Hand-over after the visit to a battery materials laboratory.

They need an inert gas glovebox, worked from both sides, with its own gas cleaning. Two people stand at each side and share samples. They stock gloves for 220 mm ports and want them 1.1 to 1.4 m above the floor.

**Chamber**
- At least 1.6 m between end walls, a floor 0.85 m deep, 0.7 m headroom at every glove place.
- Nitrogen or argon, oxygen and water each below 1 ppm, some solvent vapour. Leakage class 1 to ISO 10648-2.
- A pressure control fault must not harm windows or gloves.
- Two KF40 connections free for their instruments.
- 15 litres of storage at -30 °C, reached from inside.

**Goods in and out**
- Loads of 450 x 230 x 200 mm, 15 kg.
- Hand tools, 300 x 80 mm, without waiting for a large load.
- Any door opens with one hand, 50 N at most.
- Once a year, an instrument of 700 x 600 x 600 mm.

**Gas cleaning**
- Takes up 25 litres of oxygen and 800 g of water before it must be renewed. Work must not stop for that.

**Site**
- One 230 V, 16 A socket. Working gas at 6 bar, 5 % hydrogen mixture at 0.5 bar, cooling water at 15 °C.
- Bay 5.2 m long, air ducts 2.4 m up. At most 900 kg in all, and it must roll.
- Anyone with both arms in the gloves must be able to stop the machine.

**Business**
- 60 a year. Works cost no more than €40,000.
- We are a sheet metal and welding shop with some turning and milling. There is no money for moulds or press tools, and gas-tight welding is our scarcest labour.

---

## What the gas and the vacuum do to the walls

The chamber works near room pressure, so its walls are sheet. A relief valve on the roof opens at +18 and -18 mbar. At 18 mbar a window carries 1.65 x 0.80 m x 1800 Pa = 2.4 kN.

Goods pass through locks that are pumped down. A large lock door then carries 0.123 m² x 101 kPa = 12.4 kN. Locks and gas vessels are therefore round.

A load of 230 x 200 has a diagonal of 305, before any tray. With tray and rails the large lock gets a bore of 390 and a length of 600. A second lock, bore 150, takes hand tools.

## Where everything goes

| Question | Chosen | Rejected |
|---|---|---|
| Chamber | two folded halves of 3 mm 304, bolted end panels | four plates: four long gas-tight seams instead of one long and two short |
| Window | 10 mm polycarbonate, 14.5 kg bare | 10 mm glass: 30 kg to lift off, dearer to cut for four ports |
| Window fixing | 58 toggle clamps on welded bars | screws through the shell: each is a leak path |
| Gas cleaning | two columns, one working | one larger column: work stops while it is renewed |
| Cleaning unit | own trolley beside the box | under the box: 735 free below the floor well, the unit is about 1060 high |
| Blower | motor inside the gas-tight pot | motor outside: a shaft seal at 12,000 rpm |
| Large lock doors | swing in their own plane | side hinges: a 428 disc sweeps the bench |

The chamber is 1800 long between end panels and 900 high inside. Its windows lean 6°. Ports sit about 1250 above the floor, on a stand of 1000. The cold store is in the left end panel, the locks are in the right one.

## Windows that come off

The opening of 1640 x 787 passes the yearly instrument. At 18 mbar a clamp holds 2.4 kN / 58 = 41 N on average, and amid a long side about 1800 Pa x 0.40 m x 0.082 m = 59 N, plus about 70 N for the foam gasket, against a rating of 300 N. The head clamps, and the top ones at the sides, are reached once the light hood is off.

## Lock doors for one hand

Each large door is an aluminium disc on a crossbar. The bar turns on a pivot pin and hooks under a catch pin. An M16 x 2 spindle presses the disc onto its O-ring: 1.2 kN takes about 0.2 x 16 mm x 1.2 kN = 4 N m, or some 40 N on a handle ball 95 from the axis. Vacuum does the rest.

Door and bar weigh about 6.5 kg, centred 235 from the pivot, so they pull 15 N m when level. A 300 N gas spring on a 60 lever gives 18 N m. Shut, the spring's arm is only 15, so weight keeps the door down (4 against 7 N m). Raised, the arm is 41, so the spring holds it up (12 against 8 N m). Even if the spring gains a third in force when pushed right in, the difference stays below 6 N m, or about 25 N at the handle, and the shut door stays down.

Inductive switches sense the disc's rim. The controller evacuates only when both doors are on their seats.

Both locks share one pump with the columns. So that tools needn't wait for a large load, a reed switch on the small lock's hand valve senses a magnet under the handle while that stands at shut. The magnet is a disc magnetised across its diameter, glued on with its poles along the reed: with one pole facing the reed's middle, the contact would stay open. In any other position, or with a broken wire, the controller closes the pump's lines to the large lock and the columns, but not the one that draws off the box's excess gas. The large load then waits instead, until the handle is back at shut. The valve starts to open about 27° from there, and it must be tested that the lines close before that.

## Cleaning the gas without a pause

Gas leaves by a dust filter, passes a carbon trap and one column, and returns through the blower, a water-cooled tube and a second filter. Each column holds 4.6 kg of copper catalyst between two layers of sieve, 4.76 kg in all. The brief asks 25 / 4.6 = 5.4 l of oxygen per kg, and 0.8 / 4.76 = 17 % of water by mass.

The idle column is heated, reduced with hydrogen mixture and evacuated. Its 600 W heater stands in a welded well and is changed with the column shut. Only one column is heated at a time: 550 (pump) + 400 (blower) + 600 + 250 (freezer) + 152 (lamps) + 140 (controls, fan) is about 2100 W. With losses I allow 2300 W, or 10 A at a power factor of 1. Motors, inverter and lamps draw more current than that, so it has to be measured.

The 180 impeller runs at π x 0.18 x 200 = 113 m/s at its tips, so it is milled from solid aluminium and balanced.

## Pieces and how 60 a year are made

No piece needs a mould or press tool. As aluminium profiles, the heater sleeves and the cooler's fins would each need an extrusion die at the supplier. There is no money for those either, so both are made up from stock aluminium tube and sheet. A sleeve is a tube 25 x 3 with six fins of 3 mm; that costs some welding, none of it gas-tight. Its bore is reamed to 19.3 afterwards, and it must be checked that a welded sleeve still slides on its heater well, with 0.3 mm of play. The cooler has four strips of 1 mm, each folded to a V and bonded into its tube by both edges. Flat blanks are laser-cut, and bends suit the press brake.

| Pieces | Material | Process, and what it asks |
|---|---|---|
| Shell, well, end panels | 304 | laser, brake, TIG; panels bolt on with 60 M8 screws each |
| Stand | S235 | sawn 40 x 40 x 2 tube, welded; closed tubes are vented |
| Hoods, cabinet, decks | DC01, painted | laser, brake; kept out of the box gas |
| Lock barrels, vessels | 304 | sawn tube, or rolled sheet with one seam |
| Lock doors, lids | 6061 | turned; seal groove in the face |
| Heater sleeves, cooler fins | 6063 tube, 1050 sheet | laser; welded and reamed, or folded and bonded |
| Pins, spindles, bosses | 304 | turned from bar |
| Gas pipes | 304 | tube 40, mandrel-bent to radius 60 |
| Panes | polycarbonate | routed |
| Port sleeves | acetal | turned from tube |

KF40 flanges, clamps, metal hoses, toggle clamps, valves, pump, blower motor, condensing unit, sensors and electrics are bought. Using the customer's KF40 for the whole loop keeps most joints at stock prices; the eight stubs that also take a side tube or a filter are turned here.

## From bare shell to running box

1. Weld stand and shell, leak test, paint outside, bolt together; fit floor covers and filters.
2. Weld cold store liner and small lock into their end panels; bolt these on.
3. Hang the large lock on its twelve welded screws; fit tray, doors and valves.
4. Fit panes, gloves and hoods.
5. Build the trolley: decks, filled vessels, pump, blower, pipes, cabinet.
6. Connect, leak test, purge, regenerate.

## Verdict on each target

| Target | Verdict |
|---|---|
| Two people a side, 220 ports, 1.1 to 1.4 m | met: four ports a side, 1.25 m |
| 1.6 m, 0.85 m, 0.7 m headroom | met: 1.80 m between walls, 0.99 m at the floor, 0.80 m under the filters; lock and cold store doors use some length at the ends |
| Below 1 ppm; leakage class 1 | to be tested; solvent vapour goes to the carbon trap, but the laboratory must name its solvents, as some craze polycarbonate |
| Pressure fault | relief at ±18 mbar; panes and gloves to be tested |
| Two free KF40 | met: three |
| 15 l at -30 °C | volume met, about 19 l; temperature to be tested, designed for -35 °C |
| 450 x 230 x 200, 15 kg | met: 525 between tray knobs, 265 between rails, tray for 20 kg |
| Tools 300 x 80 | met: own lock, tray 387 x 120; both locks share one pump, and the switch on the small one's hand valve makes the large load wait; that the other lines close in time is to be tested |
| Doors 50 N, one hand | large ones: met by calculation for the swing, about 25 N; 40 N at the spindle holds only if 1.2 kN half squeezes the O-ring, else it needs a softer one; this, the lids and the cold store door to be tested |
| Instrument 700 x 600 x 600 | met: window opening 1640 x 787 |
| 25 l oxygen, 800 g water | to be tested; from gas with a few ppm of water, 13X takes up less than 17 %, so the sieve must first be sized by its maker's isotherm |
| No pause for renewal | met: second column |
| One 16 A socket | to be tested: about 2300 W, 10 A at a power factor of 1; that leaves 6 A at most for an instrument on the socket inside the box |
| Gas and water supplies | met; a hose joins the cooler's two connections until they are plumbed in |
| 5.2 m bay, 2.4 m ducts | met: about 4.6 m with doors shut, 5.1 m while the cabinet's door swings open; 2.15 m high |
| 900 kg, rolls | met: about 750 kg; three stand castors would carry 210 kg each, rated 350 |
| Stop with arms in gloves | met: a foot stop on each side, 394 beside each person's middle |
| €40,000 | not costed; served by polycarbonate, folded sheet, and stock KF parts and clamps. Cost, and the hours of gas-tight welding for 60 a year, must be worked out before release |

Still open:

- **Pane stiffness.** Small-deflection theory gives 32 mm of bulge at 18 mbar. That is beyond the theory's range; the true figure will be lower, but visible. If the first pane strains or leaks, it has to be thicker.
- **Flow.** The blower is rated 88 m³/h, but trap and column should leave about 60 (to be measured), still some 33 changes an hour in 1.8 m³. The tightest places are the trap's butterfly valves, with a stem of 8 across a bore of 36, and the filters' bore of 32.
- **Spindle spokes.** A full pull of 250 N, 75 from the hub, gives 190 MPa in a 10 mm spoke, close to the yield of 304. The spokes must become 12 mm thick, which gives 110 MPa.
- **Front lamp.** Its 230 V core is still drawn in the signal cable; it must move to the power cable.

design.py (build123d, millimetres) builds the pieces and their assembly, and ends with product, the parts list, where each made piece names the folder of its shop programs. Its other words: bodies: what moves as one, the first standing still; joins: how the copies of a body hold; joints: a tree, each at 0 in the pose drawn; stops: copies that meet at the end of a range; loops: pins that close a linkage; cables: drawn only; order: each copy with the way it comes from, and how far; show: about six seconds of the product at work; beside: lies by the product; carries: the load of its use; yearly: how many are made in a year; spec: the ratings, loads, sizes and flows of such a product; drives: what moves each axis; tools: tool points with their payload. Part 1 of 8:

FILE: design.py
"""Double-sided inert gas glovebox with two antechambers, a freezer and a two-column purifier."""
import functools
import math

from build123d import *


UP, DOWN, RIGHT, LEFT, BACK, FRONT = (0, 0, 1), (0, 0, -1), (1, 0, 0), (-1, 0, 0), (0, 1, 0), (0, -1, 0)
CUT = Mode.SUBTRACT

# Stand
STAND_L, STAND_D = 1740, 1000
STAND_H = 1000
TUBE, TUBE_WALL = 40, 2
LEG_X, LEG_Y, MID_LEG_Y = (STAND_L - TUBE) / 2, (STAND_D - TUBE) / 2, -155
STAND_WHEEL, STAND_CASTOR_H, STAND_CASTOR_TRAIL = (100, 40), 135, 38  # three of the four carry the box and its load, 210 kg each
CORNER_PLATE, CORNER_THREAD, CASTOR_Y, FOOT_Y = (80, 200, 15), 16, 340, 475
CORNER_Y, RAIL_FOOT = (STAND_D - CORNER_PLATE[1]) / 2, STAND_CASTOR_H + CORNER_PLATE[2]
LEG_L = STAND_H - RAIL_FOOT - 2 * TUBE
TAB, TAB_T, TAB_X = 40, 4, 580
WELD_VENT, FOOT_D, FOOT_H, FOOT_STUD_L = 4, 80, 36, 125

# Shell. From here to the purifier, heights count from the shell's underside.
BOX_L, BOX_D, BOX_H, SHELL_T = 1800, 1000, 906, 3
LEAN = 6
TAN_LEAN, COS_LEAN = math.tan(math.radians(LEAN)), math.cos(math.radians(LEAN))
WELL_L, WELL_D, WELL_H = 1610, 800, 265
COVERS, COVER_T, COVER_RIB, LEDGE_W, LEDGE_H = 6, 2, 30, 10, 30  # 4 kg a cover
LIFTER_D, LIFTER_H, LIFTER_AT = 80, 75, (-850, 100)  # the covers are closed, and are raised with a suction lifter
COVER_PITCH = (WELL_L - 2 * SHELL_T) / COVERS
FLANGE_W, FLANGE_T, PANEL_T = 30, 8, 6
GASKET_T, GASKET_FREE = 2, 2.5  # as squeezed, and as cut
PANEL_X = BOX_L / 2  # inner face of an end panel
END_X = PANEL_X + PANEL_T  # its outer face
SHELL_X = PANEL_X - GASKET_T
END_BOLTS = (13, 18, 11, 18)  # spaces along floor, rear, roof and front
TAPPED_BOLTS = [*range(1, END_BOLTS[0]), *range(sum(END_BOLTS[:2]) + 1, sum(END_BOLTS[:3]))]  # along floor and roof the flange is tapped, and needs no spanner behind it
RIB_X, RIB_L = 480, 796  # they run out on the bends of the eaves, so that the walls take a crane's pull
LIFTING_LUG, LIFTING_LUG_Y, LIFTING_HOLE = (60, 50, 8), 140, 24
SENSOR_X, SENSOR_Y = 803, -330
BREATHER_Y = 76  # from the relief valve's pressure side to its vacuum side
FILTER_Y, FILTER_THREAD_L = 320, 7.5  # five turns
FEEDTHROUGH_YS, FEEDTHROUGH_Z = (-200, -80, 80, 200), 90
SOCKET_AT = (-848, 350)  # on the floor of the box

# Windows: x along the box, y up the slope from the wall's middle, z outward
WINDOW_S = BOX_H / COS_LEAN / 2
OPENING_L, OPENING_H = 1640, 787
PANE_L, PANE_H, PANE_T = 1676, 825, 10
SEAL_W, SEAL_MARGIN, SEAL_T, SEAL_FREE = 10, 5, 4, 6  # closed-cell EPDM, as squeezed and as cut: 70 N on each clamp
BAR_W, BAR_T, PANE_ROOM = 34, 8, 1.5
CLAMP_PITCH, CLAMPS_ALONG, CLAMPS_UP = 82, 20, 9
CLAMP_OUT = 22  # from the pane's edge to the middle of a clamp's foot
CLAMP_SCREWS, CLAMP_FOOT_T = (18, 13), 2
CLAMP_PIVOT, CLAMP_SWING = (4, 13), 85
PORT_PITCH, PORTS, PORT_Y = 394, 4, -208
PORT_BORE, PORT_FLANGE, PORT_THREAD, PORT_SPIGOT = 220, 267, 234, 232
PORT_FLANGE_T, PORT_OUT, PORT_NUT_T = 10, 50, 14
PORT_GROOVES, PORT_SEAL = (23, 39), (244, 4)
PORT_XS = [(i - (PORTS - 1) / 2) * PORT_PITCH for i in range(PORTS)]
GAS_PORTS = [(x, FILTER_Y) for x in (PORT_XS[0], PORT_XS[-1])]  # each dust filter hangs over an outer glove of the rear side, 600 from its port
SPANNER_HOLES, SPANNER_HOLE_D, SPANNER_HOLE_DEPTH = (45, 135, 225, 315), 6, 7  # in the port nut's rim
BUNG_D, BUNG_T, BUNG_GAP, BUNG_BEVEL, BUNG_SEAL = PORT_BORE - 1, 8, 4, 5.5, (207, 6)  # the plug for changing a glove
BUNG_BOSS_D, BUNG_BOSS_H, BUNG_THREAD_L, BUNG_STUD_L, BUNG_PLATE_H, BUNG_AT = 24, 22, 14, 20, 22, (400, -240)  # it is kept in the well under one cover
# A glove's sleeve falls into long folds where it is turned in: way in, height, droop in degrees, half width, half thickness, depth and twist of the folds
GLOVE_ROWS = [(-15, 1, 8, 104, 104, 19, 6), (30, -8, 16, 101, 97, 22, 10), (82, -42, 38, 94, 78, 17, 8),
              (122, -100, 56, 82, 56, 13, 2), (158, -160, 52, 70, 38, 7, -4), (205, -205, 30, 55, 24, 3, -2), (255, -225, 0, 45, 14, 0, 0)]
GLOVE_MOUTH, GLOVE_WALL, GLOVE_FOLDS = (108, 108, 11, 0), 2, (1, 0.7, 1.3, 0.8, 1.2, 0.6, 1.1)  # each fold has its share of that depth
PALM_ROWS = [(0, 45.5, 14.5), (35, 52, 16), (70, 52, 14), (92, 48, 12)]  # from the wrist: half width, half thickness
FINGERS = [(-34, 70, 72, 100), (-11.5, 70, 92, 93), (11.5, 70, 100, 88), (34, 70, 90, 81), (25, 25, 85, 42)]  # root, length, direction

# Light hoods: the outer face across the hood, from its top front corner
HOOD_L, HOOD_T, HOOD_Y = 1778, 2, -505
HOOD_SECTION = [(140, 0), (0, 0), (0, -129), (43, -160)]
HOOD_STUD_XS, HOOD_STUD_Y = (-650, 0, 650), 124
HOOD_CORD_AT, GROMMET_HOLE = (0, 55), 25
HOOD_NOTCH = (52, 40)  # round the end of a roof rib
SPARE_HOOD_L, SPARE_HOOD_AT = 1250, (96, -330)
SPARE_HOOD_SECTION = [(150, 0), (0, 0), (0, -140), (36, -172)]
LAMP_L, SPARE_LAMP_L, LAMP_DROP, LAMP_TAB = 1530, 1130, 100, 15

# Large antechamber
LOCK_Y, LOCK_Z, LOCK_X, LOCK_L = 50, 230, 860, 600
LOCK_BORE, LOCK_T = 390, 3
LOCK_R = LOCK_BORE / 2 + LOCK_T
LOCK_MID = LOCK_X + LOCK_L / 2
SEAT_D, SEAT_T = 412, 16
MOUNT_D, MOUNT_T, MOUNT_CIRCLE, MOUNT_STUDS = 470, 8, 446, 12
LOCK_PORT_XS, LOCK_PORT_RISE = (1130, 1272), 9
VENT_X, VENT_STEM_Z, VENT_L, VENT_NECK, VENT_KNOB = 1065, 18, 48, 42, (22, 40)
VENT_PORT, VENT_REACH = 38, 26  # its side port, which is piped to the box
LOCK_GAUGE_X, REFILL_X, LOCK_SENSOR_X = 960, 1110, 1270
BOSS_H, BOSS_SPIGOT, BOSS_THREAD_L = 22, 14, 13.5
VALVE_STUB = (10, 6)  # the tube end on which a valve's cutting ring bites, and its bore
VENT_AT = (LOCK_Y - LOCK_R - BOSS_H - VENT_PORT, LOCK_Z)
REFILL_PORT_Z, REFILL_Y, COVER_CORD_Z = 25, 60, 45
LOCK_COVER, LOCK_COVER_X, LOCK_COVER_POSTS, STANDOFF_L = (398, 210, 124), 1199, 320, 100
TRAY_L, TRAY_W, TRAY_H, TRAY_T = 575, 290, 16, 1.5
RAIL_H, RAIL_W, RAIL_T, RAIL_L, RAIL_Y = 21.5, 15, 1.5, 560, 147.5
RAIL_Z = -math.sqrt((LOCK_BORE / 2 - 0.05 - 2 * RAIL_T) ** 2 - (RAIL_Y - 2 * RAIL_T) ** 2) - 2 * RAIL_T
GLIDE_W, GLIDE_T = 11, 1.5  # the tray slides on these strips
TRAY_Z = RAIL_Z + RAIL_T + GLIDE_T
TRAY_STOP_W, TRAY_SCREW_X = 20, 275
TRAY_TRAVEL = TRAY_SCREW_X - TRAY_STOP_W / 2 - 5

# Its doors: z outward from the seat, x along the crossbar toward the pivot
DOOR_D, DOOR_T, DOOR_BOSS_T, DOOR_SEAL = 428, 10, 15, (396, 5)
CAP_D, CAP_T, CAP_CIRCLE, CAP_THREAD_L = 60, 12, 44, 10
BAR_ANGLE, DOOR_SWING = 60, 118
PIVOT_R, CATCH_R, TAIL = 245, 228, 60
CATCH_HEAD, CATCH_LEAD = 30, 2.5  # the cone under the head leads the hook in
CROSSBAR_W, CROSSBAR_H, CROSSBAR_Z = 30, 40, 40
CROSSBAR_BOSS, LUG_T, LUG_W = 48, 20, 190  # for the spindle's 7.7 kN under a hand's full force
PIN_ROOT = PANEL_X - LOCK_X  # the pins stand this far behind the seat
PIN_SPIGOT, PIN_SPIGOT_L, WASHER_LAND = 14, 5, 2
# A door's switch stands beside the seat and senses the door's rim within 1.5, that is once the O-ring is half squeezed
DOOR_SWITCH, SWITCH_PITCH, SWITCH_R, SWITCH_SETBACK, OUTER_SWITCH_ANGLE = (8, 80), 1, 210.5, 1, 12
BUSH_D, SPINDLE_NUT_D, NUT_FLANGE_T, THRUST_PAD = 20, 22, 3, (26, 2)
SPINDLE_D, SPINDLE_PITCH, SPINDLE_TURNS = 16, 2, 3
HUB_Z, HUB_D, HUB_H, HUB_PIN_Z, SPOKE_Z = 86, 44, 26, 5, 14
SPOKE_D, SPOKE_L, SPOKE_RISE, SPOKE_ROOT, SPOKE_THREAD_L = 10, 89, 12, 11, 13
SPRING_Z, SPRING_BODY = 34, 165
POST_X, POST_Y, POST_ZS, POST_HEAD_L = 1400, -164, (262, 692), 60
POST_HEAD_FLOOR, POST_THREAD_L = LOCK_X + LOCK_L - PIN_ROOT - (POST_X - TUBE / 2), 14
ANCHOR_AT = (POST_Y, POST_ZS[1] + TUBE / 2)
GUSSET_ZS = (300, 375)

# Small antechamber
MINI_Y, MINI_Z, MINI_X, MINI_L = -340, 172, 880, 460
MINI_BORE, MINI_T, MINI_RING_D, MINI_RING_T = 150, 3, 176, 15
MINI_R = MINI_BORE / 2 + MINI_T
MINI_MID = MINI_X + MINI_L / 2
LID_T, LID_SEAL, LID_PIN, LID_PIN_Z = 12, (158, 4), (8, 23), -8.5
LOCKING_BAR, LOCKING_STEP, LOCKING_STEP_R, LOCKING_SWING = (25, 144, 15), (12, 5), 4.5, 165
KNOB_TURNS, KNOB_PITCH, KNOB_SHAFT_L, KNOB_WELL, KNOB_H = 2, 1.75, 18, 15, 42  # the knob is captive on its shaft
MINI_TRAY = (387, 120, 14)
MINI_GAUGE_X, MINI_VALVE, MINI_BRACKET = 1140, (1085, -405, 58), (80, 24, 40)  # the bracket's width, and its reach above and below the stem
VALVE_SWITCH, VALVE_MAGNET, VALVE_MAGNET_R = (23, 14, 6), (10, 5), 29  # the magnet sits under the valve's handle, and stands over the switch when that is shut
SADDLE_X, SADDLE_T, SADDLE_YS, SADDLE_SCREW_YS = 32, 12, (-56, -10), (-44, -24)  # from the stem, and from the barrel's axis
DROP_AT, DROP_Z = (1162, -230), -380
MINI_REFILL_AT = (-300, 62)
GAUGE_THREAD, GAUGE_PITCH = 13.16, 1.337  # G1/4
GAUGE_D, GAUGE_RISE, GAUGE_BACK, GAUGE_BEZEL, GAUGE_DIAL, GAUGE_NECK, GAUGE_THREAD_L = 62, 42, -10, 13, 14, 12, 11
GAUGE_NOSE, GAUGE_WASHER = 2, (9.5, 5.2, 3)  # to EN 837-1: the stud's nose presses a washer onto the flat floor of its port
GAUGE_PORT_D, GAUGE_PORT_L = 11.8, GAUGE_THREAD_L + GAUGE_NOSE + GAUGE_WASHER[2]
POINTER_AT_REST, POINTER_AT_VACUUM = -45, 225
GAS_TAPS = [(1010, -330, 738), (1000, -330, 645)]
GAS_FEED_Z, GAS_FEED_IN = 785, 25  # both tubes stand so far into the box, for a hose or a cutting ring
DRAW_OFF_AT = (-240, 440)  # where the pressure control draws gas off
# The control case swivels at the rear right corner: as drawn it faces the rear gloves; swung round, it is read from the front through both panes
CONTROL_CASE, CONTROL_BUTTONS, CONTROL_ANGLE, CONTROL_SWING = (400, 190, 60), 272, 45, 90
SWIVEL_AT, SWIVEL_INSET, SWIVEL_POST, SWIVEL_SLEEVE, SWIVEL_RISE = (END_X + 40, 545, 536), 20, 20, (26.9, 20.5), 3
SWIVEL_L, SWIVEL_THREAD_L, SWIVEL_SLACK, SWIVEL_STOP_HOLE = CONTROL_CASE[1] + 2 * SWIVEL_RISE, 24, 180, 8.1
ARM_T, ARM_W, ARM_YS = 10, 40, (405, 465)  # its foot stands between two of the panel's screws
TERMINAL_BOX, TERMINAL_BOX_AT, TERMINAL_GLANDS, GLAND_PITCH = (450, 140, 85), (535, -115), 19, 23
TERMINAL_STUDS, TERMINAL_WALL, TERMINAL_LID, TERMINAL_RAIL_AT, BOX_EARTH_X = TERMINAL_BOX[0] + 26, 3, 12, (40, -5), -295
FOOT_STOP_Y, FOOT_STOP = 420, (85, 60, 94)  # a stop on the floor of each side, for whoever has both arms in the gloves: its case and its head

# Freezer
FREEZER_Y, FREEZER_Z = -115, 420
LINER, LINER_T, LINER_R = (270, 484, 150), 1, 12  # thin, so that little heat runs in from the panel
CASING, CASING_Z = (350, 612, 206), 462
SHELF_Z, SHELF_L, SHELF_T = CASING_Z + CASING[1] / 2, 280, 2
CAGE, CAGE_AT = (256, 310, 260), (-1052, -97)
CAGE_HOLE, CAGE_PITCH, CAGE_HOLES = 6, 10, (22, 18)
CHILLER_STUDS, CHILLER_BASE_T, CHILLER_CORD_AT = (210, 150), 3, (-92, -15)
CAGE_SCREW_X, CAGE_SCREW_Z, CAGE_SLOT, CAGE_FOOT, CAGE_PLAY = 105, 12, 14, (36, 180), 0.5
FREEZER_DOOR, FREEZER_SEAL_T, FREEZER_SEAL_FREE = (300, 515, 40), 4, 5.5  # the seal as squeezed, and as cut
FREEZER_SEAL_W, FREEZER_SEAL_MARGIN = 5, 6  # soft closed-cell EPDM at 0.03 MPa: 240 N, half of it on the latch
FREEZER_VENT = 10  # a gap in the top of the seal: the cold gas stays in, and the dry gas of the box makes up what it shrinks
HINGE_D, HINGE_L, FREEZER_HINGES = 12, 60, 340
LATCH_AT, FREEZER_KNOB_AT, FREEZER_KNOB = (-285, 460), (-245, 400), (25, 30)
COLD_VALVE_AT, COLD_VALVE_OUTLET, LIQUID_BEND_R = (-1125, -272), (27, 0, 20), 35
COLD_VALVE_SCREWS, COLD_VALVE_FOOT = [(-21, -8.5), (21, -8.5)], (52, 9, 4)  # the screws only steady it, and are tightened to 0.8 N m
EVAPORATOR_RUNS, EVAPORATOR_PITCH, EVAPORATOR_W = 5, 90, 190  # on the liner's back
EVAPORATOR_TURNS = (45, 82, 119)  # round its sides, so far from the panel
SUCTION_Y, SUCTION_Z, PROBE_X, PROBE_HOLE = 40, 45, 52, 20  # from the middle of the cage
FREEZER_SHELF, FREEZER_SHELF_PITCH = (135, 15), 160
LATCH_PLAY = 0.3  # the lever's end play on the shoulder of 12 of its ISO 7379 screw
LATCH_LEVER, LATCH_RAMP = (80, 26, 12 - LATCH_PLAY), (9, 2)  # the ramp's run and rise
THIN = 1.5  # sheet of casings and covers

# Purifier: from the front left corner of its deck
PURIFIER_AT = (1820, -700, 0)
DECK_LS, DECK_D, DECK_LIP, DECK_T = (600, 900), 600, 45, 3
RUNNER_H, RUNNER_L, RUNNER_XS, DECK_CASTORS = 20, 560, (45, 540, 738, 1290), 450
CASTOR_H, FOOT_PLATE_T = 100, 10
BASE_Z = CASTOR_H + FOOT_PLATE_T
DECK_Z = BASE_Z + RUNNER_H + DECK_T
PLATE, PLATE_T, PLATE_BOLTS, LID_PLATE_T = 230, 4, 190, 6
VESSEL_Z = DECK_Z + PLATE_T
COLUMN_X, COLUMN_YS = 738, (125, 475)
COLUMN_D, COLUMN_H, COLUMN_TOP, COLUMN_PORT, VESSEL_T = 210, 460, 236, 60, 2
VALVES_X = 755
JACKET_D, HEATER_AT = 250, (-62, 12)
HEATER_D, SLEEVE_D, SLEEVE_H, SLEEVE_FIN_T = 16, 25, 416, 3
HEATER_WELL, HEATER_BOSS, HEATER_BOSS_Z, HEATER_SOCKET, HEATER_THREAD_L = (19, 16.6), (32, 22), 452, 4, 13
SLEEVE_FINS = [(-125, 48), (-70, 105), (-30, 145), (5, 145), (60, 88), (125, 38)]  # direction and reach
SCREEN_Z, TRAP_SCREEN_Z, SCREEN_SLOT, SCREEN_PITCH = 28, 116, (34, 2), (38, 7)  # for beads of 3 to 5
HEATER_WELL_Z = SCREEN_Z + VESSEL_T + 6  # the well grows by 1.2 more than the shell, and stays clear of the screen
SIEVE_H, CATALYST_H, CARBON_H = 116, 178, 340
WELD_UNION_L = 44
TRAP_AT, TRAP_D, TRAP_H, TRAP_TOP = (200, 335), 224, 540, 240
TRAP_PORT, TRAP_NECKS, NECK_L = 55, [(150, -17), (495, 30)], 100  # each neck has its height and its rise
TRAP_PLATE, TRAP_PLATE_X, COUPLING_L = (200, 110, 2), 425, 46
TRAP_GAUGE_X = TRAP_PLATE_X + TRAP_PLATE[2] - GAUGE_BEZEL
COUPLING_X = TRAP_GAUGE_X + GAUGE_BACK - GAUGE_NECK
TRAP_REFILL_Z = 940  # where the trap draws clean gas from the link pipe
RISER_LEAN = (26, -18)  # of the tube that leads there, away from the bypass
BLOWER_AT, BLOWER_D, BLOWER_H = (1003, 150), 280, 215
BLOWER_PLATE, BLOWER_BOLTS = (236, 290), (208, 260)
BLOWER_IN, BLOWER_OUT, BLOWER_PLUG = (50, 95), (62, -80), (-62, 90)
BLOWER_TEST_PORT = (-118, 15)
MOTOR_D, MOTOR_H, MOTOR_STUDS, SHAFT_D = 110, 115, 110, 14
SHAFT_COLLAR, SHAFT_END_L, SHAFT_THREAD_L, KEY, KEY_SEAT, KEYWAY_TO = 17, 17.5, 20, (5, 14), 3, 9.3  # key to DIN 6885
POT_RING, POT_SEAL, POT_CIRCLE, POT_SCREWS, POT_THREAD_L = (190, 15), (224, 4), 254, 8, 8  # inside the pot's foot
IMPELLER_D, IMPELLER_H, IMPELLER_Z, BLADES, BAFFLE_Z = 180, 36, 120, 9, 158
IMPELLER_HUB, IMPELLER_FLOOR, BLADE, IMPELLER_WASHER = (100, 14), 18, (60, 3), (24, 5.1, 3)  # the hub reaches under the blades' noses
BLOWER_RPM = 12000  # 113 m/s at the tips, for 60 mbar at 88 m3/h
COOLER_D, COOLER_Z, COOLER_H, COOLER_TOP = 108, 442, 300, 800
COOLER_NIPPLE_ZS, COOLER_NIPPLE_WAY = (18, 282), (0, -1, 0)
COOLER_FINS, FIN_T = 4, 1  # folded strips, each of which makes two fins
PUMP_AT, PUMP_PORT_Y, PUMP_PORT_Z = (279, 130), 45, 245
PUMP_W, PUMP_XS, PUMP_MAINS_AT, PUMP_MAINS = 158, (-174, -34, 62, 180, 220), (174, 222), (72, 28, 5)  # where oil box, body, motor and fan cowl begin and end
DRIP_TRAY, DRIP_TRAY_AT, DRIP_TRAY_BEAD = (346, 212, 14), (288, 112), 5
MIST_FILTER_D, MIST_FILTER_H, MIST_CAN_ZS, MIST_BEAD_ZS = 92, 224, (34, 172), (92, 142)
VALVE_A, VALVE_BODY, VALVE_H, VALVE_LIFT, AIR_PORT_Z = 65, 66, 145, 12, 125
HAND_VALVE_L = 60
CABINET_X, CABINET, PLINTH_H = 1203, (600, 620, 275), 74
CABINET_Z = DECK_Z + PLINTH_H + CABINET[1] / 2
SPARE_CABINET_HOLES = [(-278, -288), (-278, 90)]
PLINTH_T, PLINTH_STUDS, PLINTH_STUD_DEPTHS = 2, 400, (100, 235)
CABINET_DOOR_T, CABINET_HINGES, CABINET_SWING, DOOR_RIM_W, CABINET_LIP = 20, 400, 211, 14, 18
CABINET_SEAL_W, CABINET_SEAL_MARGIN, CABINET_SEAL_T, CABINET_SEAL_FREE = 5, 6, 3.5, 5  # as squeezed, and as cut: 350 N, half of it on the lock
CAM_DEPTH, PANEL_DEVICE_L = CABINET_DOOR_T + CABINET_SEAL_T + THIN, 30  # the lock's tongue bears behind the cabinet's lip
SWITCH_AT, CAM_LOCK_AT, DOOR_EARTH_AT, GUARD_AT = (-185, 120), (-265, 0), (150, 110), (-255, -130)  # on the door
VENTS, VENT_CUT = [(0, -175), (0, 175)], 177  # air comes in low and leaves high
CABINET_EARTH_AT, GUARD_DEPTH, CLINCH_HOLE = (250, 90), 247, 6  # on the side walls: height and depth
TIE_H, DOOR_TIE_XS, WALL_TIE_YS, HARNESS_Z = 12, (-100, 205), (-140, 215), 110
CONSOLE, CONSOLE_OVERHANG = (275, 345, 230), 5
CONSOLE_FOOT, CONSOLE_SCREWS, CONSOLE_CORD_X = (30, 8), 120, 235
PANEL_CUT, PANEL_Y, STOP_Y = (197, 141), -45, 120  # on the console's right side
MAKE_UP_AT, MAKE_UP_X, MAKE_UP_ZS = (1105, 138), 1183, (725, 485)
MAKE_UP_ORIFICE, MAKE_UP_SOCKET = 2.5, 2  # in the blower's lid: holds the working gas to 300 l/min

# Valve block. x runs into its front; heights count from the four purge tubes.
# Upright passages lead to the columns, the blower and the box, level galleries to the supplies; a solenoid opens each crossing.
BLOCK_T, BLOCK_L, BLOCK_ZS, BLOCK_SCREWS = 50, 180, (-120, 52), [(-60, -16), (60, -16)]
BLOCK_PORT_YS = (-75, -35, 35, 75)  # top and bottom of the first bed, top and bottom of the second
PASSAGE_X, GALLERY_X, PASSAGE_D, GALLERY_D, ORIFICE = 16, 36, 9, 14.5, 6
GALLERY_ZS = {"regeneration gas": 32, "working gas": 0, "exhaust": -32, "vacuum": -64, "box gas": -96}
CROSSINGS = {"regeneration gas": BLOCK_PORT_YS[1::2], "working gas": (0,), "exhaust": BLOCK_PORT_YS[::2], "vacuum": (*BLOCK_PORT_YS[::2], 0), "box gas": BLOCK_PORT_YS[::2]}
REFILL_ORIFICE = 3  # from the box's passage to its gallery: an evacuated column refills at 70 l/min
CAVITY_DEPTH, PORT_DEPTH, PORT_THREAD_L, PLUG_THREAD = 21, 14, 11, 10
VACUUM_PORT_Y = BLOCK_PORT_YS[1]
LINE_VALVE_L, REGENERATION_ORIFICE = 46, 1.4  # 20 l/min at 0.5 bar
TAP_VALVE_L, TAP_ORIFICE, TAP_REGULATOR_L = 40, 1, 76  # the taps get 0.2 bar and 20 l/min each; should the regulator fail, the orifice passes 55 l/min at most

# Inside the cabinet. x runs toward the hinges and y up, from the middle of its back.
MOUNTING_W, MOUNTING_YS, MOUNTING_T, MOUNTING_RISE, MOUNTING_FOOT = 560, (-263, 263), 3, 25, 27
DIN_RAIL, DIN_RAIL_L, DIN_RAIL_X, DIN_RAIL_YS, DIN_RAIL_SCREWS = (35, 27, 7.5), 480, 15, (225, 45, -150), 462  # top hat rail to EN 60715
WIREWAY, WIREWAY_SLOT, WIREWAY_PITCH = (40, 60), 6, 12.5
WIREWAY_X, WIREWAY_YS, WIREWAY_LS = -235, (155, -65, -235), (500, 325)
TERMINAL_PITCH, WIRE_Z = WIREWAY_PITCH / 2, 35
TRUNK_CABLES = [(10, -4.5, 0), (8, 5.5, 0)]  # power and signals to the box: diameter, and place in their gland
HEATER_CABLES, SENSOR_LEADS = [(7, x, 0) for x in (-4.5, 4.5)], [(4, 0, y) for y in (-6.5, 6.5)]  # likewise
# What sits on the rails: width, height, depth, terminals in a row
GEAR = {"Terminal row": (156, 70, 65, 25), "Power supply": (40, 125, 113, 4), "Controller": (110, 100, 75, 20), "Output module": (70, 100, 75, 11), "Analogue module": (45, 100, 75, 7),
        "Heater relay": (22.5, 100, 105, 2), "Inverter": (72, 143, 122, 6), "Main breaker": (36, 85, 70, 2), "Contactor": (45, 77, 95, 5), "Breaker": (18, 85, 70, 1),
        "Safety relay": (45, 85, 115, 8), "Backup supply": (108, 90, 71, 8), "Switching relay": (15.5, 80, 70, 2)}

# Pipework. KF flanges to ISO 2861: outside, recess, tube, bore, clamp outside
KF = {40: (55, 41.2, 40, 36, 70), 25: (40, 26.2, 25, 22, 55)}
KF_WEB, KF_RIM, KF_RECESS, KF_TAPER = 3.9, 3, 2.5, math.tan(math.radians(15))
KF_SHORT, KF_LONG, VESSEL_STUB_L = 20, 40, 44
KF_CLAMP_W, KF_HINGE_R, KF_LUG = 16, 6, (14, 9)
KF_END = KF_SHORT + KF_WEB / 2  # from a joint's middle to the tube
BEND_R, SMALL_WALL = {40: 60, 25: 38, 10: 20, 6: 15}, 1
BRANCH_L, BRANCH_HOLE = 22, 35.5  # the hole keeps the loop's bore
TEE, TEE_RUN = BRANCH_L + KF_LONG + KF_WEB / 2, 55  # from a tee's middle to the joint of its branch, and to those of its run
CLIP_H = 36
HOSE_WAVE, CREST_W = (19.2, 19.8, 25), 2.8  # radii of bore, root and crest
PIPE_X, PIPE_Y, UNDER_Z, OVER_Z = END_X + CLIP_H, TUBE + CLIP_H - STAND_D / 2, -207, 1022
ROOF_JOINT_Z = BOX_H - SHELL_T + KF_LONG + KF_WEB / 2
ELBOW = 90
RETURN_Y, RETURN_Z, LINK_Z, LINK_TOP = 330, 990, 260, 1040
STUB_UP = LID_PLATE_T + VESSEL_STUB_L + KF_WEB / 2
COLUMN_JOINT_Z, TRAP_JOINT_Z = VESSEL_Z + COLUMN_H + STUB_UP, VESSEL_Z + TRAP_H + STUB_UP
BLOWER_JOINT_Z = VESSEL_Z + BLOWER_H + KF_LONG + KF_WEB / 2
SIDE_TAP = 22  # the small tube leaves a vessel's stub this far under its face
VALVE_REACH = VALVE_A + KF_WEB / 2
MANIFOLD_Z = COLUMN_JOINT_Z + VALVE_REACH
RISER_Z = TRAP_JOINT_Z + HAND_VALVE_L + KF_WEB
HEADER_Z, REAR_HEADER_TOP = RISER_Z + TEE, 1010
BYPASS_R = 100  # a KF40 bellows that is bent once bears an inside radius of 60
OUTLET_X, DELIVERY_X, DELIVERY_Y, DELIVERY_Z = 915, 532, 340, 885
INLET_X, TIE_Y = DELIVERY_X + 2 * CLIP_H, 255
BEHIND_TRAP, BEHIND_DECK, BESIDE_DECK = (20, 510, 668), 645, -130
LINK_Y, FRONT_HEADER_Y, STAY_ZS, STAY_W, STAY_T = 170, TRAP_AT[1] - TRAP_PORT, (92, 300, 340), 40, 6
VACUUM_Z, VACUUM_TUBE_XS, VACUUM_TUBE_YS = 442, (690, 770, 1100), (335, 292)
TUBE_TEE, TUBE_TEE_L, FERRULE, HOSE_ELBOW = (58, 32), 86, (22, 34), (24, 34)  # where the tee's branch stands, and where its stud begins; the elbow's reach and drop
HOSE_STUD_D, HOSE_STUD_Z, HOSE_STUD_GROOVES = 13, 24, (11, 18, 25)  # a stud is as long as its ferrule
TAP_REACH, TAP_SOCKET = 32, 10  # a small valve's middle to its mouths; depth of the tube in them


def at(point, way=UP, across=None):
    """A place whose z axis points along way, and whose x axis along across."""
    if across is None:
        across = BACK if abs(Vector(way).normalized().X) > 0.9 else RIGHT
    way = Vector(way).normalized()
    return Location(Plane(point, Vector(across) - way * way.dot(Vector(across)), way))


def polar(radius, degrees):
    return radius * math.cos(math.radians(degrees)), radius * math.sin(math.radians(degrees))


def row(count, pitch):
    return [(i - (count - 1) / 2) * pitch for i in range(count)]


def corners(length, width):
    return [(x, y) for x in row(2, length) for y in row(2, width)]


def block(x0, x1, y0, y1, z0, z1, mode=Mode.ADD):
    with Locations((x0, y0, z0)):
        Box(x1 - x0, y1 - y0, z1 - z0, align=Align.MIN, mode=mode)


def rod(d, length, start=(0, 0, 0), way=UP, mode=Mode.ADD):
    with Locations(at(start, way)):
        Cylinder(d / 2, length, align=(Align.CENTER, Align.CENTER, Align.MIN), mode=mode)


def holes(d, points, depth, z=0):
    """Holes along z, from z up."""
    with Locations(*[(x, y, z) for x, y in points]):
        Cylinder(d / 2, depth, align=(Align.CENTER, Align.CENTER, Align.MIN), mode=CUT)


def hexagon(flats, length, start=(0, 0, 0), way=UP, mode=Mode.ADD):
    with BuildSketch(Plane(at(start, way))) as section:
        RegularPolygon(flats / 2, 6, major_radius=False)
    extrude(section.sketch, length, dir=way, mode=mode)


def slab(length, width, radius, height, start=(0, 0, 0), way=UP, mode=Mode.ADD):
    with BuildSketch(Plane(at(start, way))) as section:
        RectangleRounded(length, width, radius)
    extrude(section.sketch, height, dir=way, mode=mode)


def prism(points, height, plane=Plane.XY, radius=0, mode=Mode.ADD):
    with BuildSketch(plane) as section:
        Polygon(*points, align=None)
        if radius:
            fillet(section.vertices(), radius)
    extrude(section.sketch, height, dir=plane.z_dir, mode=mode)


def turned(profile, place=Location(), mode=Mode.ADD):
    """Revolves (radius, z) points about the z axis of place."""
    frame = Plane(place)
    with BuildSketch(Plane(frame.origin, frame.x_dir, -frame.y_dir)) as section:
        Polygon(*profile, align=None)
    revolve(section.sketch, Axis(frame.origin, frame.z_dir), mode=mode)


def drilling(d, depth, start, way, point=140):
    """A blind hole with the drill's point."""
    turned([(0, 0), (d / 2, 0), (d / 2, depth), (0, depth + d / 2 / math.tan(math.radians(point / 2)))], at(start, way), CUT)


def inset(points, t):
    """The line that runs t to the left of an open line."""
    spots = [Vector(p) for p in points]
    lefts = [Vector(a.Y - b.Y, b.X - a.X).normalized() for a, b in zip(spots, spots[1:])]
    moved = [p + (m + n) * (t / (1 + m.dot(n))) for p, m, n in zip(spots, lefts[:1] + lefts, lefts + lefts[-1:])]
    return [(p.X, p.Y) for p in moved]


def folded(points, t, length, plane=Plane.YZ, inside=None):
    """Sheet that lies to the left of a line through points, bent to an inside radius of t unless another is given."""
    other, inside = inset(points, t), inside or t
    spots = [Vector(p) for p in points]
    radii = [inside + t if (b - a).cross(c - b).Z > 0 else inside for a, b, c in zip(spots, spots[1:], spots[2:])]
    with BuildSketch(plane) as section:
        with BuildLine():
            FilletPolyline(*points, radius=radii)
            FilletPolyline(*other, radius=[2 * inside + t - radius for radius in radii])
            Line(points[0], other[0])
            Line(points[-1], other[-1])
        make_face()
    extrude(section.sketch, length / 2, both=True)


def trough(width, height):
    return [(-width / 2, height), (-width / 2, 0), (width / 2, 0), (width / 2, height)]


def pan(length, width, height, t):
    """A sheet with four sides folded up, relieved at the corners."""
    folded(trough(width, height), t, length - 6 * t)
    folded(trough(length, height), t, width - 6 * t, Plane.XZ)
    with Locations((0, 0, (height + 3 * t) / 2)):
        with GridLocations(0, width - t, 1, 2):
            Box(length, t, height - 3 * t)
        with GridLocations(length - t, 0, 2, 1):
            Box(t, width - 2 * t - 0.4, height - 3 * t)


def trough_end(width, height, t):
    """Is welded into the end of a trough; its y axis rises from the trough's floor."""
    with BuildPart() as end:
        with BuildSketch() as outline:
            Rectangle(width - 2 * t, height - t, align=(Align.CENTER, Align.MIN))
            fillet(outline.vertices().group_by(Axis.Y)[0], t + 0.2)
        extrude(amount=t)
    return end.part


def ring(outside, bore, height):
    with BuildPart() as piece:
        rod(outside, height)
        if bore:
            rod(bore, height, mode=CUT)
    return piece.part


def square_tube(length, height=TUBE, drilled=()):
    """Drilled: diameter and z of holes in the wall that looks along +y."""
    with BuildPart() as tube:
        with BuildSketch():
            RectangleRounded(TUBE, height, 1.5 * TUBE_WALL)
            RectangleRounded(TUBE - 2 * TUBE_WALL, height - 2 * TUBE_WALL, 0.5 * TUBE_WALL, mode=CUT)
        extrude(amount=length / 2, both=True)
        for d, z in drilled:
            rod(d, height, (0, 0, z), BACK, CUT)
    return tube.part


def dowel(d, length, edge):
    with BuildPart() as pin:
        rod(d, length)
        chamfer(pin.edges().filter_by(GeomType.CIRCLE), edge)
    return pin.part


def groove_sizes(bore, cord):
    """Inner radius, outer radius and depth of a face groove that squeezes an O-ring by a fifth; the ring is stretched over its inner wall."""
    return bore / 2 + 0.3, bore / 2 + 1.35 * cord, 0.8 * cord


def seal_groove(bore, cord):
    r0, r1, depth = groove_sizes(bore, cord)
    turned([(r0, 0), (r1, 0), (r1, depth), (r0, depth)], mode=CUT)


def kf_profile(size, length):
    """A KF flange with its face on z = 0 and its tube below."""
    outside, recess, tube, bore, _ = (d / 2 for d in KF[size])
    return [(bore, -length), (tube, -length), (tube, -KF_RIM - KF_TAPER * (outside - tube)), (outside, -KF_RIM), (outside, 0), (recess, 0), (recess, -KF_RECESS), (bore, -KF_RECESS)]


def kf_foot(size, length):
    """The flange by which a unit stands on z = 0."""
    turned([(r, -z) for r, z in kf_profile(size, length)])


def shortened(points, start, end):
    spots = [Vector(p) for p in points]
    return [spots[0] + (spots[1] - spots[0]).normalized() * start, *spots[1:-1], spots[-1] + (spots[-2] - spots[-1]).normalized() * end]


def bent_tube(points, d, bore, taps=(), radius=None):
    """Tube bent through corner points, with its start at the origin. Taps are (point, way, d) through one wall."""
    start = Vector(points[0])
    spots = [Vector(p) - start for p in points]
    with BuildPart() as tube:
        with BuildLine() as path:
            FilletPolyline(*spots, radius=radius or BEND_R[d]) if len(spots) > 2 else Line(*spots)
        with BuildSketch(Plane(at(spots[0], spots[1], (1, 2, 3)))):
            Circle(d / 2)
            if bore:
                Circle(bore / 2, mode=CUT)
        sweep(path=path.wire())
        for point, way, hole in taps:
            rod(hole, d, Vector(point) - start, way, CUT)
    return tube.part


def pipe(name):
    size, points, ends, taps = PIPES[name]
    return bent_tube(shortened(points, *ends), KF[size][2], KF[size][3], taps)


def small_tube(name, radius=None):
    d, points = TUBES[name]
    return bent_tube(points, d, d - 2 * SMALL_WALL, radius=radius)


def convolution(start, end, across, mitres):
    """One wave of a metal hose, mitred to its neighbours. The wave is drawn full"""
    frame, length = Plane(at(start, end - start, across)), (end - start).length
    bore, root, crest = HOSE_WAVE
    half = [(bore, length), (root, length), (root, CREST_W / 2), (crest, CREST_W / 2)]
    section = Wire.make_polygon([frame.from_local_coords((r, 0, length / 2 + side * z)) for side in (1, -1) for r, z in half[::side]])
    wave = Solid.revolve(Face(section), 360, Axis(start, frame.z_dir))
    return wave.split(Plane(start, z_dir=mitres[0])).split(Plane(end, z_dir=-mitres[1]))


def corrugated_hose(name):
    """A KF40 metal hose between two joints, with the first at the origin."""
    points, ways, pitch = HOSES[name]
    spots = [Vector(p) - Vector(points[0]) for p in points]
    first, last = Vector(ways[0]), Vector(ways[1])
    start, end = spots[0] + first * KF_END, spots[-1] - last * KF_END
    path = Edge.make_spline([start + first * pitch, *spots[1:-1], end - last * pitch], [first * 1.15, last * 1.15], scale=False)
    steps = round(path.length / pitch)
    roots = [start, *[path @ (k / steps) for k in range(steps + 1)], end]
    runs = [(b - a).normalized() for a, b in zip(roots, roots[1:])]
    mitres = [first, *[(a + b).normalized() for a, b in zip(runs, runs[1:])], last]
    waves, across = [], Plane(at(start, first)).x_dir
    for k in range(len(runs)):
        across -= mitres[k] * 2 * mitres[k].dot(across)
        waves.append(convolution(roots[k], roots[k + 1], across, mitres[k:k + 2]).faces().sort_by(Axis(roots[k], runs[k])))
    with BuildPart() as hose:
        add(Solid(Shell([waves[0][0], *[face for wave in waves for face in wave[1:-1]], waves[-1][-1]])).fix())
        turned(kf_profile(40, KF_SHORT), at(spots[0] + first * KF_WEB / 2, -first))
        turned(kf_profile(40, KF_SHORT), at(spots[-1] - last * KF_WEB / 2, last))
    return hose.part


def on_box(x, y, z):
    return Vector(x, y, STAND_H + z)


def on_deck(x, y, z):
    return Vector(x, y, z) + Vector(PURIFIER_AT)


def staircase(xs, ys):
    """A purge tube's corners: it runs along x, and steps across at each of the inner xs."""
    return [on_deck(x, y, PURGE_Z) for k, y in enumerate(ys) for x in xs[k:k + 2]]


def serpentine():
    """The evaporator's corners: down from the expansion valve, to and fro on the liner's back, three times round its sides, and up to the compressor."""
    feed, back, return_y = COLD_VALVE + Vector(COLD_VALVE_OUTLET), -PANEL_X - LINER[2] - 3, CAGE_AT[1] + SUCTION_Y
    (front, rear), (low, high) = ([middle + out for out in row(2, size + 6)] for middle, size in zip((FREEZER_Y, STAND_H + FREEZER_Z), LINER))
    runs = [on_box(back, FREEZER_Y + y, FREEZER_Z + z) for k, z in enumerate(row(EVAPORATOR_RUNS, -EVAPORATOR_PITCH)) for y in row(2, EVAPORATOR_W * (-1) ** k)]
    turns = [Vector(-END_X - depth, y, z) for depth in EVAPORATOR_TURNS for y, z in ((rear, low), (front, low), (front, high), (rear, high))]
    crossover = [Vector(x, rear + BEND_R[6], z) for x, z in ((back, runs[-1].Z), (turns[0].X, runs[-1].Z), (turns[0].X, low))]
    return [feed, *[Vector(x, feed.Y, runs[0].Z) for x in (feed.X, back)], *runs[1:-1], *crossover, *turns[1:-1],
            *[Vector(x, return_y, high) for x in (turns[-1].X, feed.X)], Vector(feed.X, return_y, COLD_VALVE.Z + SUCTION_Z)]


def shell_outline(out):
    """The shell's section as (y, z) corners, grown by out."""
    half = lambda z: BOX_D / 2 - z * TAN_LEAN + out / COS_LEAN
    return [(-half(-out), -out), (half(-out), -out), (half(BOX_H + out), BOX_H + out), (-half(BOX_H + out), BOX_H + out)]


def end_bolts():
    line = shell_outline(FLANGE_W / 2)
    return [(a[0] + (b[0] - a[0]) * k / n, a[1] + (b[1] - a[1]) * k / n) for a, b, n in zip(line, line[1:] + line[:1], END_BOLTS) for k in range(n)]


PIVOT_AT = (LOCK_Y + polar(PIVOT_R, 180 - BAR_ANGLE)[0], LOCK_Z + polar(PIVOT_R, 180 - BAR_ANGLE)[1])
CATCH_AT = polar(CATCH_R, -BAR_ANGLE)  # from the antechamber's axis


def tail_at(swing):
    y, z = polar(TAIL, 180 - BAR_ANGLE + swing)
    return PIVOT_AT[0] + y, PIVOT_AT[1] + z


# Routes. Pipes: KF size, corners from joint to joint, what a flange or branch takes at each end, taps
BOTH = (KF_END, KF_END)
COOLER_AT = (BLOWER_AT[0] + BLOWER_OUT[0], BLOWER_AT[1] + BLOWER_OUT[1])
INLET_YS, OUTLET_YS = [y - COLUMN_PORT for y in COLUMN_YS], [y + COLUMN_PORT for y in COLUMN_YS]
TRAP_YS = [TRAP_AT[1] + y for y in row(2, 2 * TRAP_PORT)]
INLET_TEE, OUTLET_TEE = on_deck(INLET_X, INLET_YS[1], MANIFOLD_Z), on_deck(OUTLET_X, sum(OUTLET_YS) / 2, MANIFOLD_Z)
HEADER_TEES = [on_deck(TRAP_AT[0], y, HEADER_Z) for y in TRAP_YS]
TEE_ENDS = [HEADER_TEES[0] + Vector(x, 0) for x in row(2, 2 * TEE_RUN)]
BYPASS_ENDS = [TEE_ENDS[1] + Vector(HAND_VALVE_L + KF_WEB, y) for y in (0, 2 * BYPASS_R)]
RISER_JOINT, HEADER_JOINT = on_box(-PIPE_X, PIPE_Y, UNDER_Z + 85), on_deck(*BEHIND_TRAP[:2], 800)
DELIVERY_JOINT, DELIVERY_WELD = on_deck(DELIVERY_X, DELIVERY_Y, 880), on_deck(DELIVERY_X, COOLER_AT[1], 800)
PUMP_Z = DECK_Z + 1
PUMP_INLET, PUMP_EXHAUST = (on_deck(PUMP_AT[0], PUMP_AT[1] + side * PUMP_PORT_Y, PUMP_Z + PUMP_PORT_Z + KF_WEB / 2) for side in (1, -1))
VACUUM_Y = PUMP_AT[1] + PUMP_PORT_Y
VACUUM_TAPS = [(on_deck(350, VACUUM_Y, VACUUM_Z), BACK), (on_deck(DELIVERY_X, VACUUM_TUBE_YS[0], VACUUM_Z), RIGHT)]
PURGE_Z, TRAP_TAP_Z = (z - KF_WEB / 2 - SIDE_TAP for z in (COLUMN_JOINT_Z, TRAP_JOINT_Z))
TRAP_VALVE = on_deck(TRAP_PLATE_X - 15, TRAP_YS[0], TRAP_TAP_Z)
TRAP_KNEE = TRAP_VALVE + Vector(*RISER_LEAN, TRAP_REFILL_Z - TRAP_TAP_Z)
LINK_TAP = on_deck(DELIVERY_X, DELIVERY_Y, TRAP_REFILL_Z)
LINK_TAP_WAY = (TRAP_KNEE - LINK_TAP).normalized()

PIPES = {
    "Floor pipe": (40, [on_box(955, -280, UNDER_Z), on_box(955, PIPE_Y, UNDER_Z), on_box(-PIPE_X, PIPE_Y, UNDER_Z), RISER_JOINT], BOTH, []),
    "Rising pipe": (40, [RISER_JOINT, on_box(-PIPE_X, PIPE_Y, OVER_Z), on_box(-760, PIPE_Y, OVER_Z)], BOTH, []),
    "Roof elbow": (40, [on_box(*GAS_PORTS[0], ROOF_JOINT_Z) + Vector(p) for p in ((0, 0, 0), (0, 0, ELBOW), (0, -ELBOW, ELBOW))], BOTH, []),
    "Return pipe": (40, [on_box(PIPE_X, 70, RETURN_Z), *[on_box(PIPE_X, RETURN_Y, z) for z in (RETURN_Z, -40)], on_box(PIPE_X, 150, -220), Vector(PIPE_X, 150, LINK_Z)], BOTH, []),
    "Cooler tube": (40, [on_deck(*COOLER_AT, BLOWER_JOINT_Z), on_deck(*COOLER_AT, COOLER_TOP)], BOTH, []),
    "Delivery pipe": (40, [on_deck(*COOLER_AT, COOLER_TOP), *[on_deck(x, COOLER_AT[1], DELIVERY_Z) for x in (COOLER_AT[0], DELIVERY_X)], DELIVERY_WELD], (KF_END, 0), []),
    "Delivery bend": (40, [DELIVERY_WELD, *[on_deck(DELIVERY_X, y, MANIFOLD_Z) for y in (COOLER_AT[1], DELIVERY_Y)], DELIVERY_JOINT], (0, KF_END), []),
    "Link pipe": (40, [DELIVERY_JOINT, on_deck(DELIVERY_X, DELIVERY_Y, LINK_TOP), *[on_deck(BESIDE_DECK, LINK_Y, z) for z in (LINK_TOP, LINK_Z)]], BOTH, [(LINK_TAP, LINK_TAP_WAY, 8)]),
    "Trap tee": (40, TEE_ENDS, BOTH, [(HEADER_TEES[0], DOWN, BRANCH_HOLE)]),
    "Inlet manifold": (40, [on_deck(VALVES_X - VALVE_REACH, INLET_YS[1], MANIFOLD_Z), on_deck(520, INLET_YS[1], MANIFOLD_Z), on_deck(425, *BEHIND_TRAP[1:]), on_deck(*BEHIND_TRAP), HEADER_JOINT],
                       BOTH, [(INLET_TEE, FRONT, BRANCH_HOLE)]),
    "Inlet elbow": (40, [on_deck(VALVES_X - VALVE_REACH, INLET_YS[0], MANIFOLD_Z), on_deck(INLET_X, INLET_YS[0], MANIFOLD_Z), INLET_TEE], (KF_END, BRANCH_L), []),
    "Outlet manifold": (40, [on_deck(VALVES_X + VALVE_REACH, OUTLET_YS[0], MANIFOLD_Z), *[on_deck(OUTLET_X, y, MANIFOLD_Z) for y in OUTLET_YS], on_deck(VALVES_X + VALVE_REACH, OUTLET_YS[1], MANIFOLD_Z)],
                        BOTH, [(OUTLET_TEE, RIGHT, BRANCH_HOLE)]),
    "Front header": (40, [TEE_ENDS[0], *[on_deck(BESIDE_DECK, FRONT_HEADER_Y, z) for z in (HEADER_Z, LINK_Z)]], BOTH, []),
    "Rear header": (40, [*[on_deck(TRAP_AT[0], TRAP_YS[1], z) for z in (RISER_Z, REAR_HEADER_TOP)], on_deck(*BEHIND_TRAP[:2], REAR_HEADER_TOP), HEADER_JOINT],
                    BOTH, [(HEADER_TEES[1], BACK, BRANCH_HOLE)]),
    "Bypass elbow": (40, [BYPASS_ENDS[1], HEADER_TEES[0] + Vector(0, 2 * BYPASS_R), HEADER_TEES[1]], (KF_END, BRANCH_L), []),
    "Vacuum pipe": (25, [PUMP_INLET, on_deck(PUMP_AT[0], VACUUM_Y, VACUUM_Z), on_deck(DELIVERY_X, VACUUM_Y, VACUUM_Z), on_deck(DELIVERY_X, BEHIND_DECK, VACUUM_Z)], BOTH, [(*tap, 8) for tap in VACUUM_TAPS]),
}

# Metal hoses: points from joint to joint, the way at each end, pitch of the corrugations
HALF_TURN, QUARTER_TURN = Rot(0, 0, 180), (0, 90)
ELBOW_ENDS = [on_box(x, y - ELBOW, ROOF_JOINT_Z + ELBOW) for x, y in GAS_PORTS]
BLOWER_INLET = on_deck(BLOWER_AT[0] + BLOWER_IN[0], BLOWER_AT[1] + BLOWER_IN[1], BLOWER_JOINT_Z)
HOSES = {
    "Inlet hose": ([PIPES["Rising pipe"][1][-1], on_box(-670, -392, 1042), on_box(-630, -300, 1076), on_box(-592, -150, 1090), on_box(-586, 30, 1056), ELBOW_ENDS[0]], (RIGHT, BACK), 8),
    "Outlet hose": ([ELBOW_ENDS[1], on_box(606, 40, 1028), on_box(680, -80, 1015), on_box(800, -125, 1005), on_box(912, -70, 994), PIPES["Return pipe"][1][0]], (FRONT, BACK), 8),
    "Blower hose": ([OUTLET_TEE + Vector(TEE, 0), on_deck(1060, 340, 688), on_deck(1062, 268, 555), BLOWER_INLET], (RIGHT, DOWN), 7),
    "Bypass hose": ([BYPASS_ENDS[0], *[BYPASS_ENDS[0] + Vector(KF_END + 7, BYPASS_R) + Vector(polar(BYPASS_R, a)) for a in row(5, 30)], BYPASS_ENDS[1]], (RIGHT, LEFT), 7),
    "Supply hose": ([PIPES["Floor pipe"][1][0], Vector(995, -160, 690), Vector(1008, -170, 330), Vector(1080, -400, 90), Vector(1340, -540, 55), Vector(1610, -535, 105), PIPES["Link pipe"][1][-1]], (BACK, UP), 18),
    "Return hose": ([PIPES["Return pipe"][1][-1], Vector(1020, 115, 110), Vector(1360, -150, 65), Vector(1625, -365, 110), PIPES["Front header"][1][-1]], (DOWN, UP), 18),
}

# Small tubes: diameter and corners
TAP_IN = TAP_REACH - TAP_SOCKET
MINI_TAP = on_box(*MINI_VALVE)
REFILL_PORT = on_box(REFILL_X, LOCK_Y, LOCK_Z + LOCK_R + BOSS_H + REFILL_PORT_Z)
UNION_AT, UNION_THREAD, UNION_L = (LOCK_Y + REFILL_Y, REFILL_PORT.Z - STAND_H), 16, 22
PANEL_UNIONS = [UNION_AT, VENT_AT, MINI_REFILL_AT]
BLOCK_X, STUB_TUBE, IN_UNION = CABINET_X - BLOCK_T, KF[40][3] / 2 + WELD_UNION_L - TAP_SOCKET, UNION_L - TAP_SOCKET
PURGE_XS, PURGE_YS = (VALVES_X + STUB_TUBE, BLOCK_X - IN_UNION), [DECK_D / 2 + y for y in BLOCK_PORT_YS]
COLD_VALVE = on_box(*COLD_VALVE_AT, SHELF_Z + SHELF_T)
BLOCK_VACUUM = (DECK_D / 2 + VACUUM_PORT_Y, PURGE_Z + GALLERY_ZS["vacuum"])
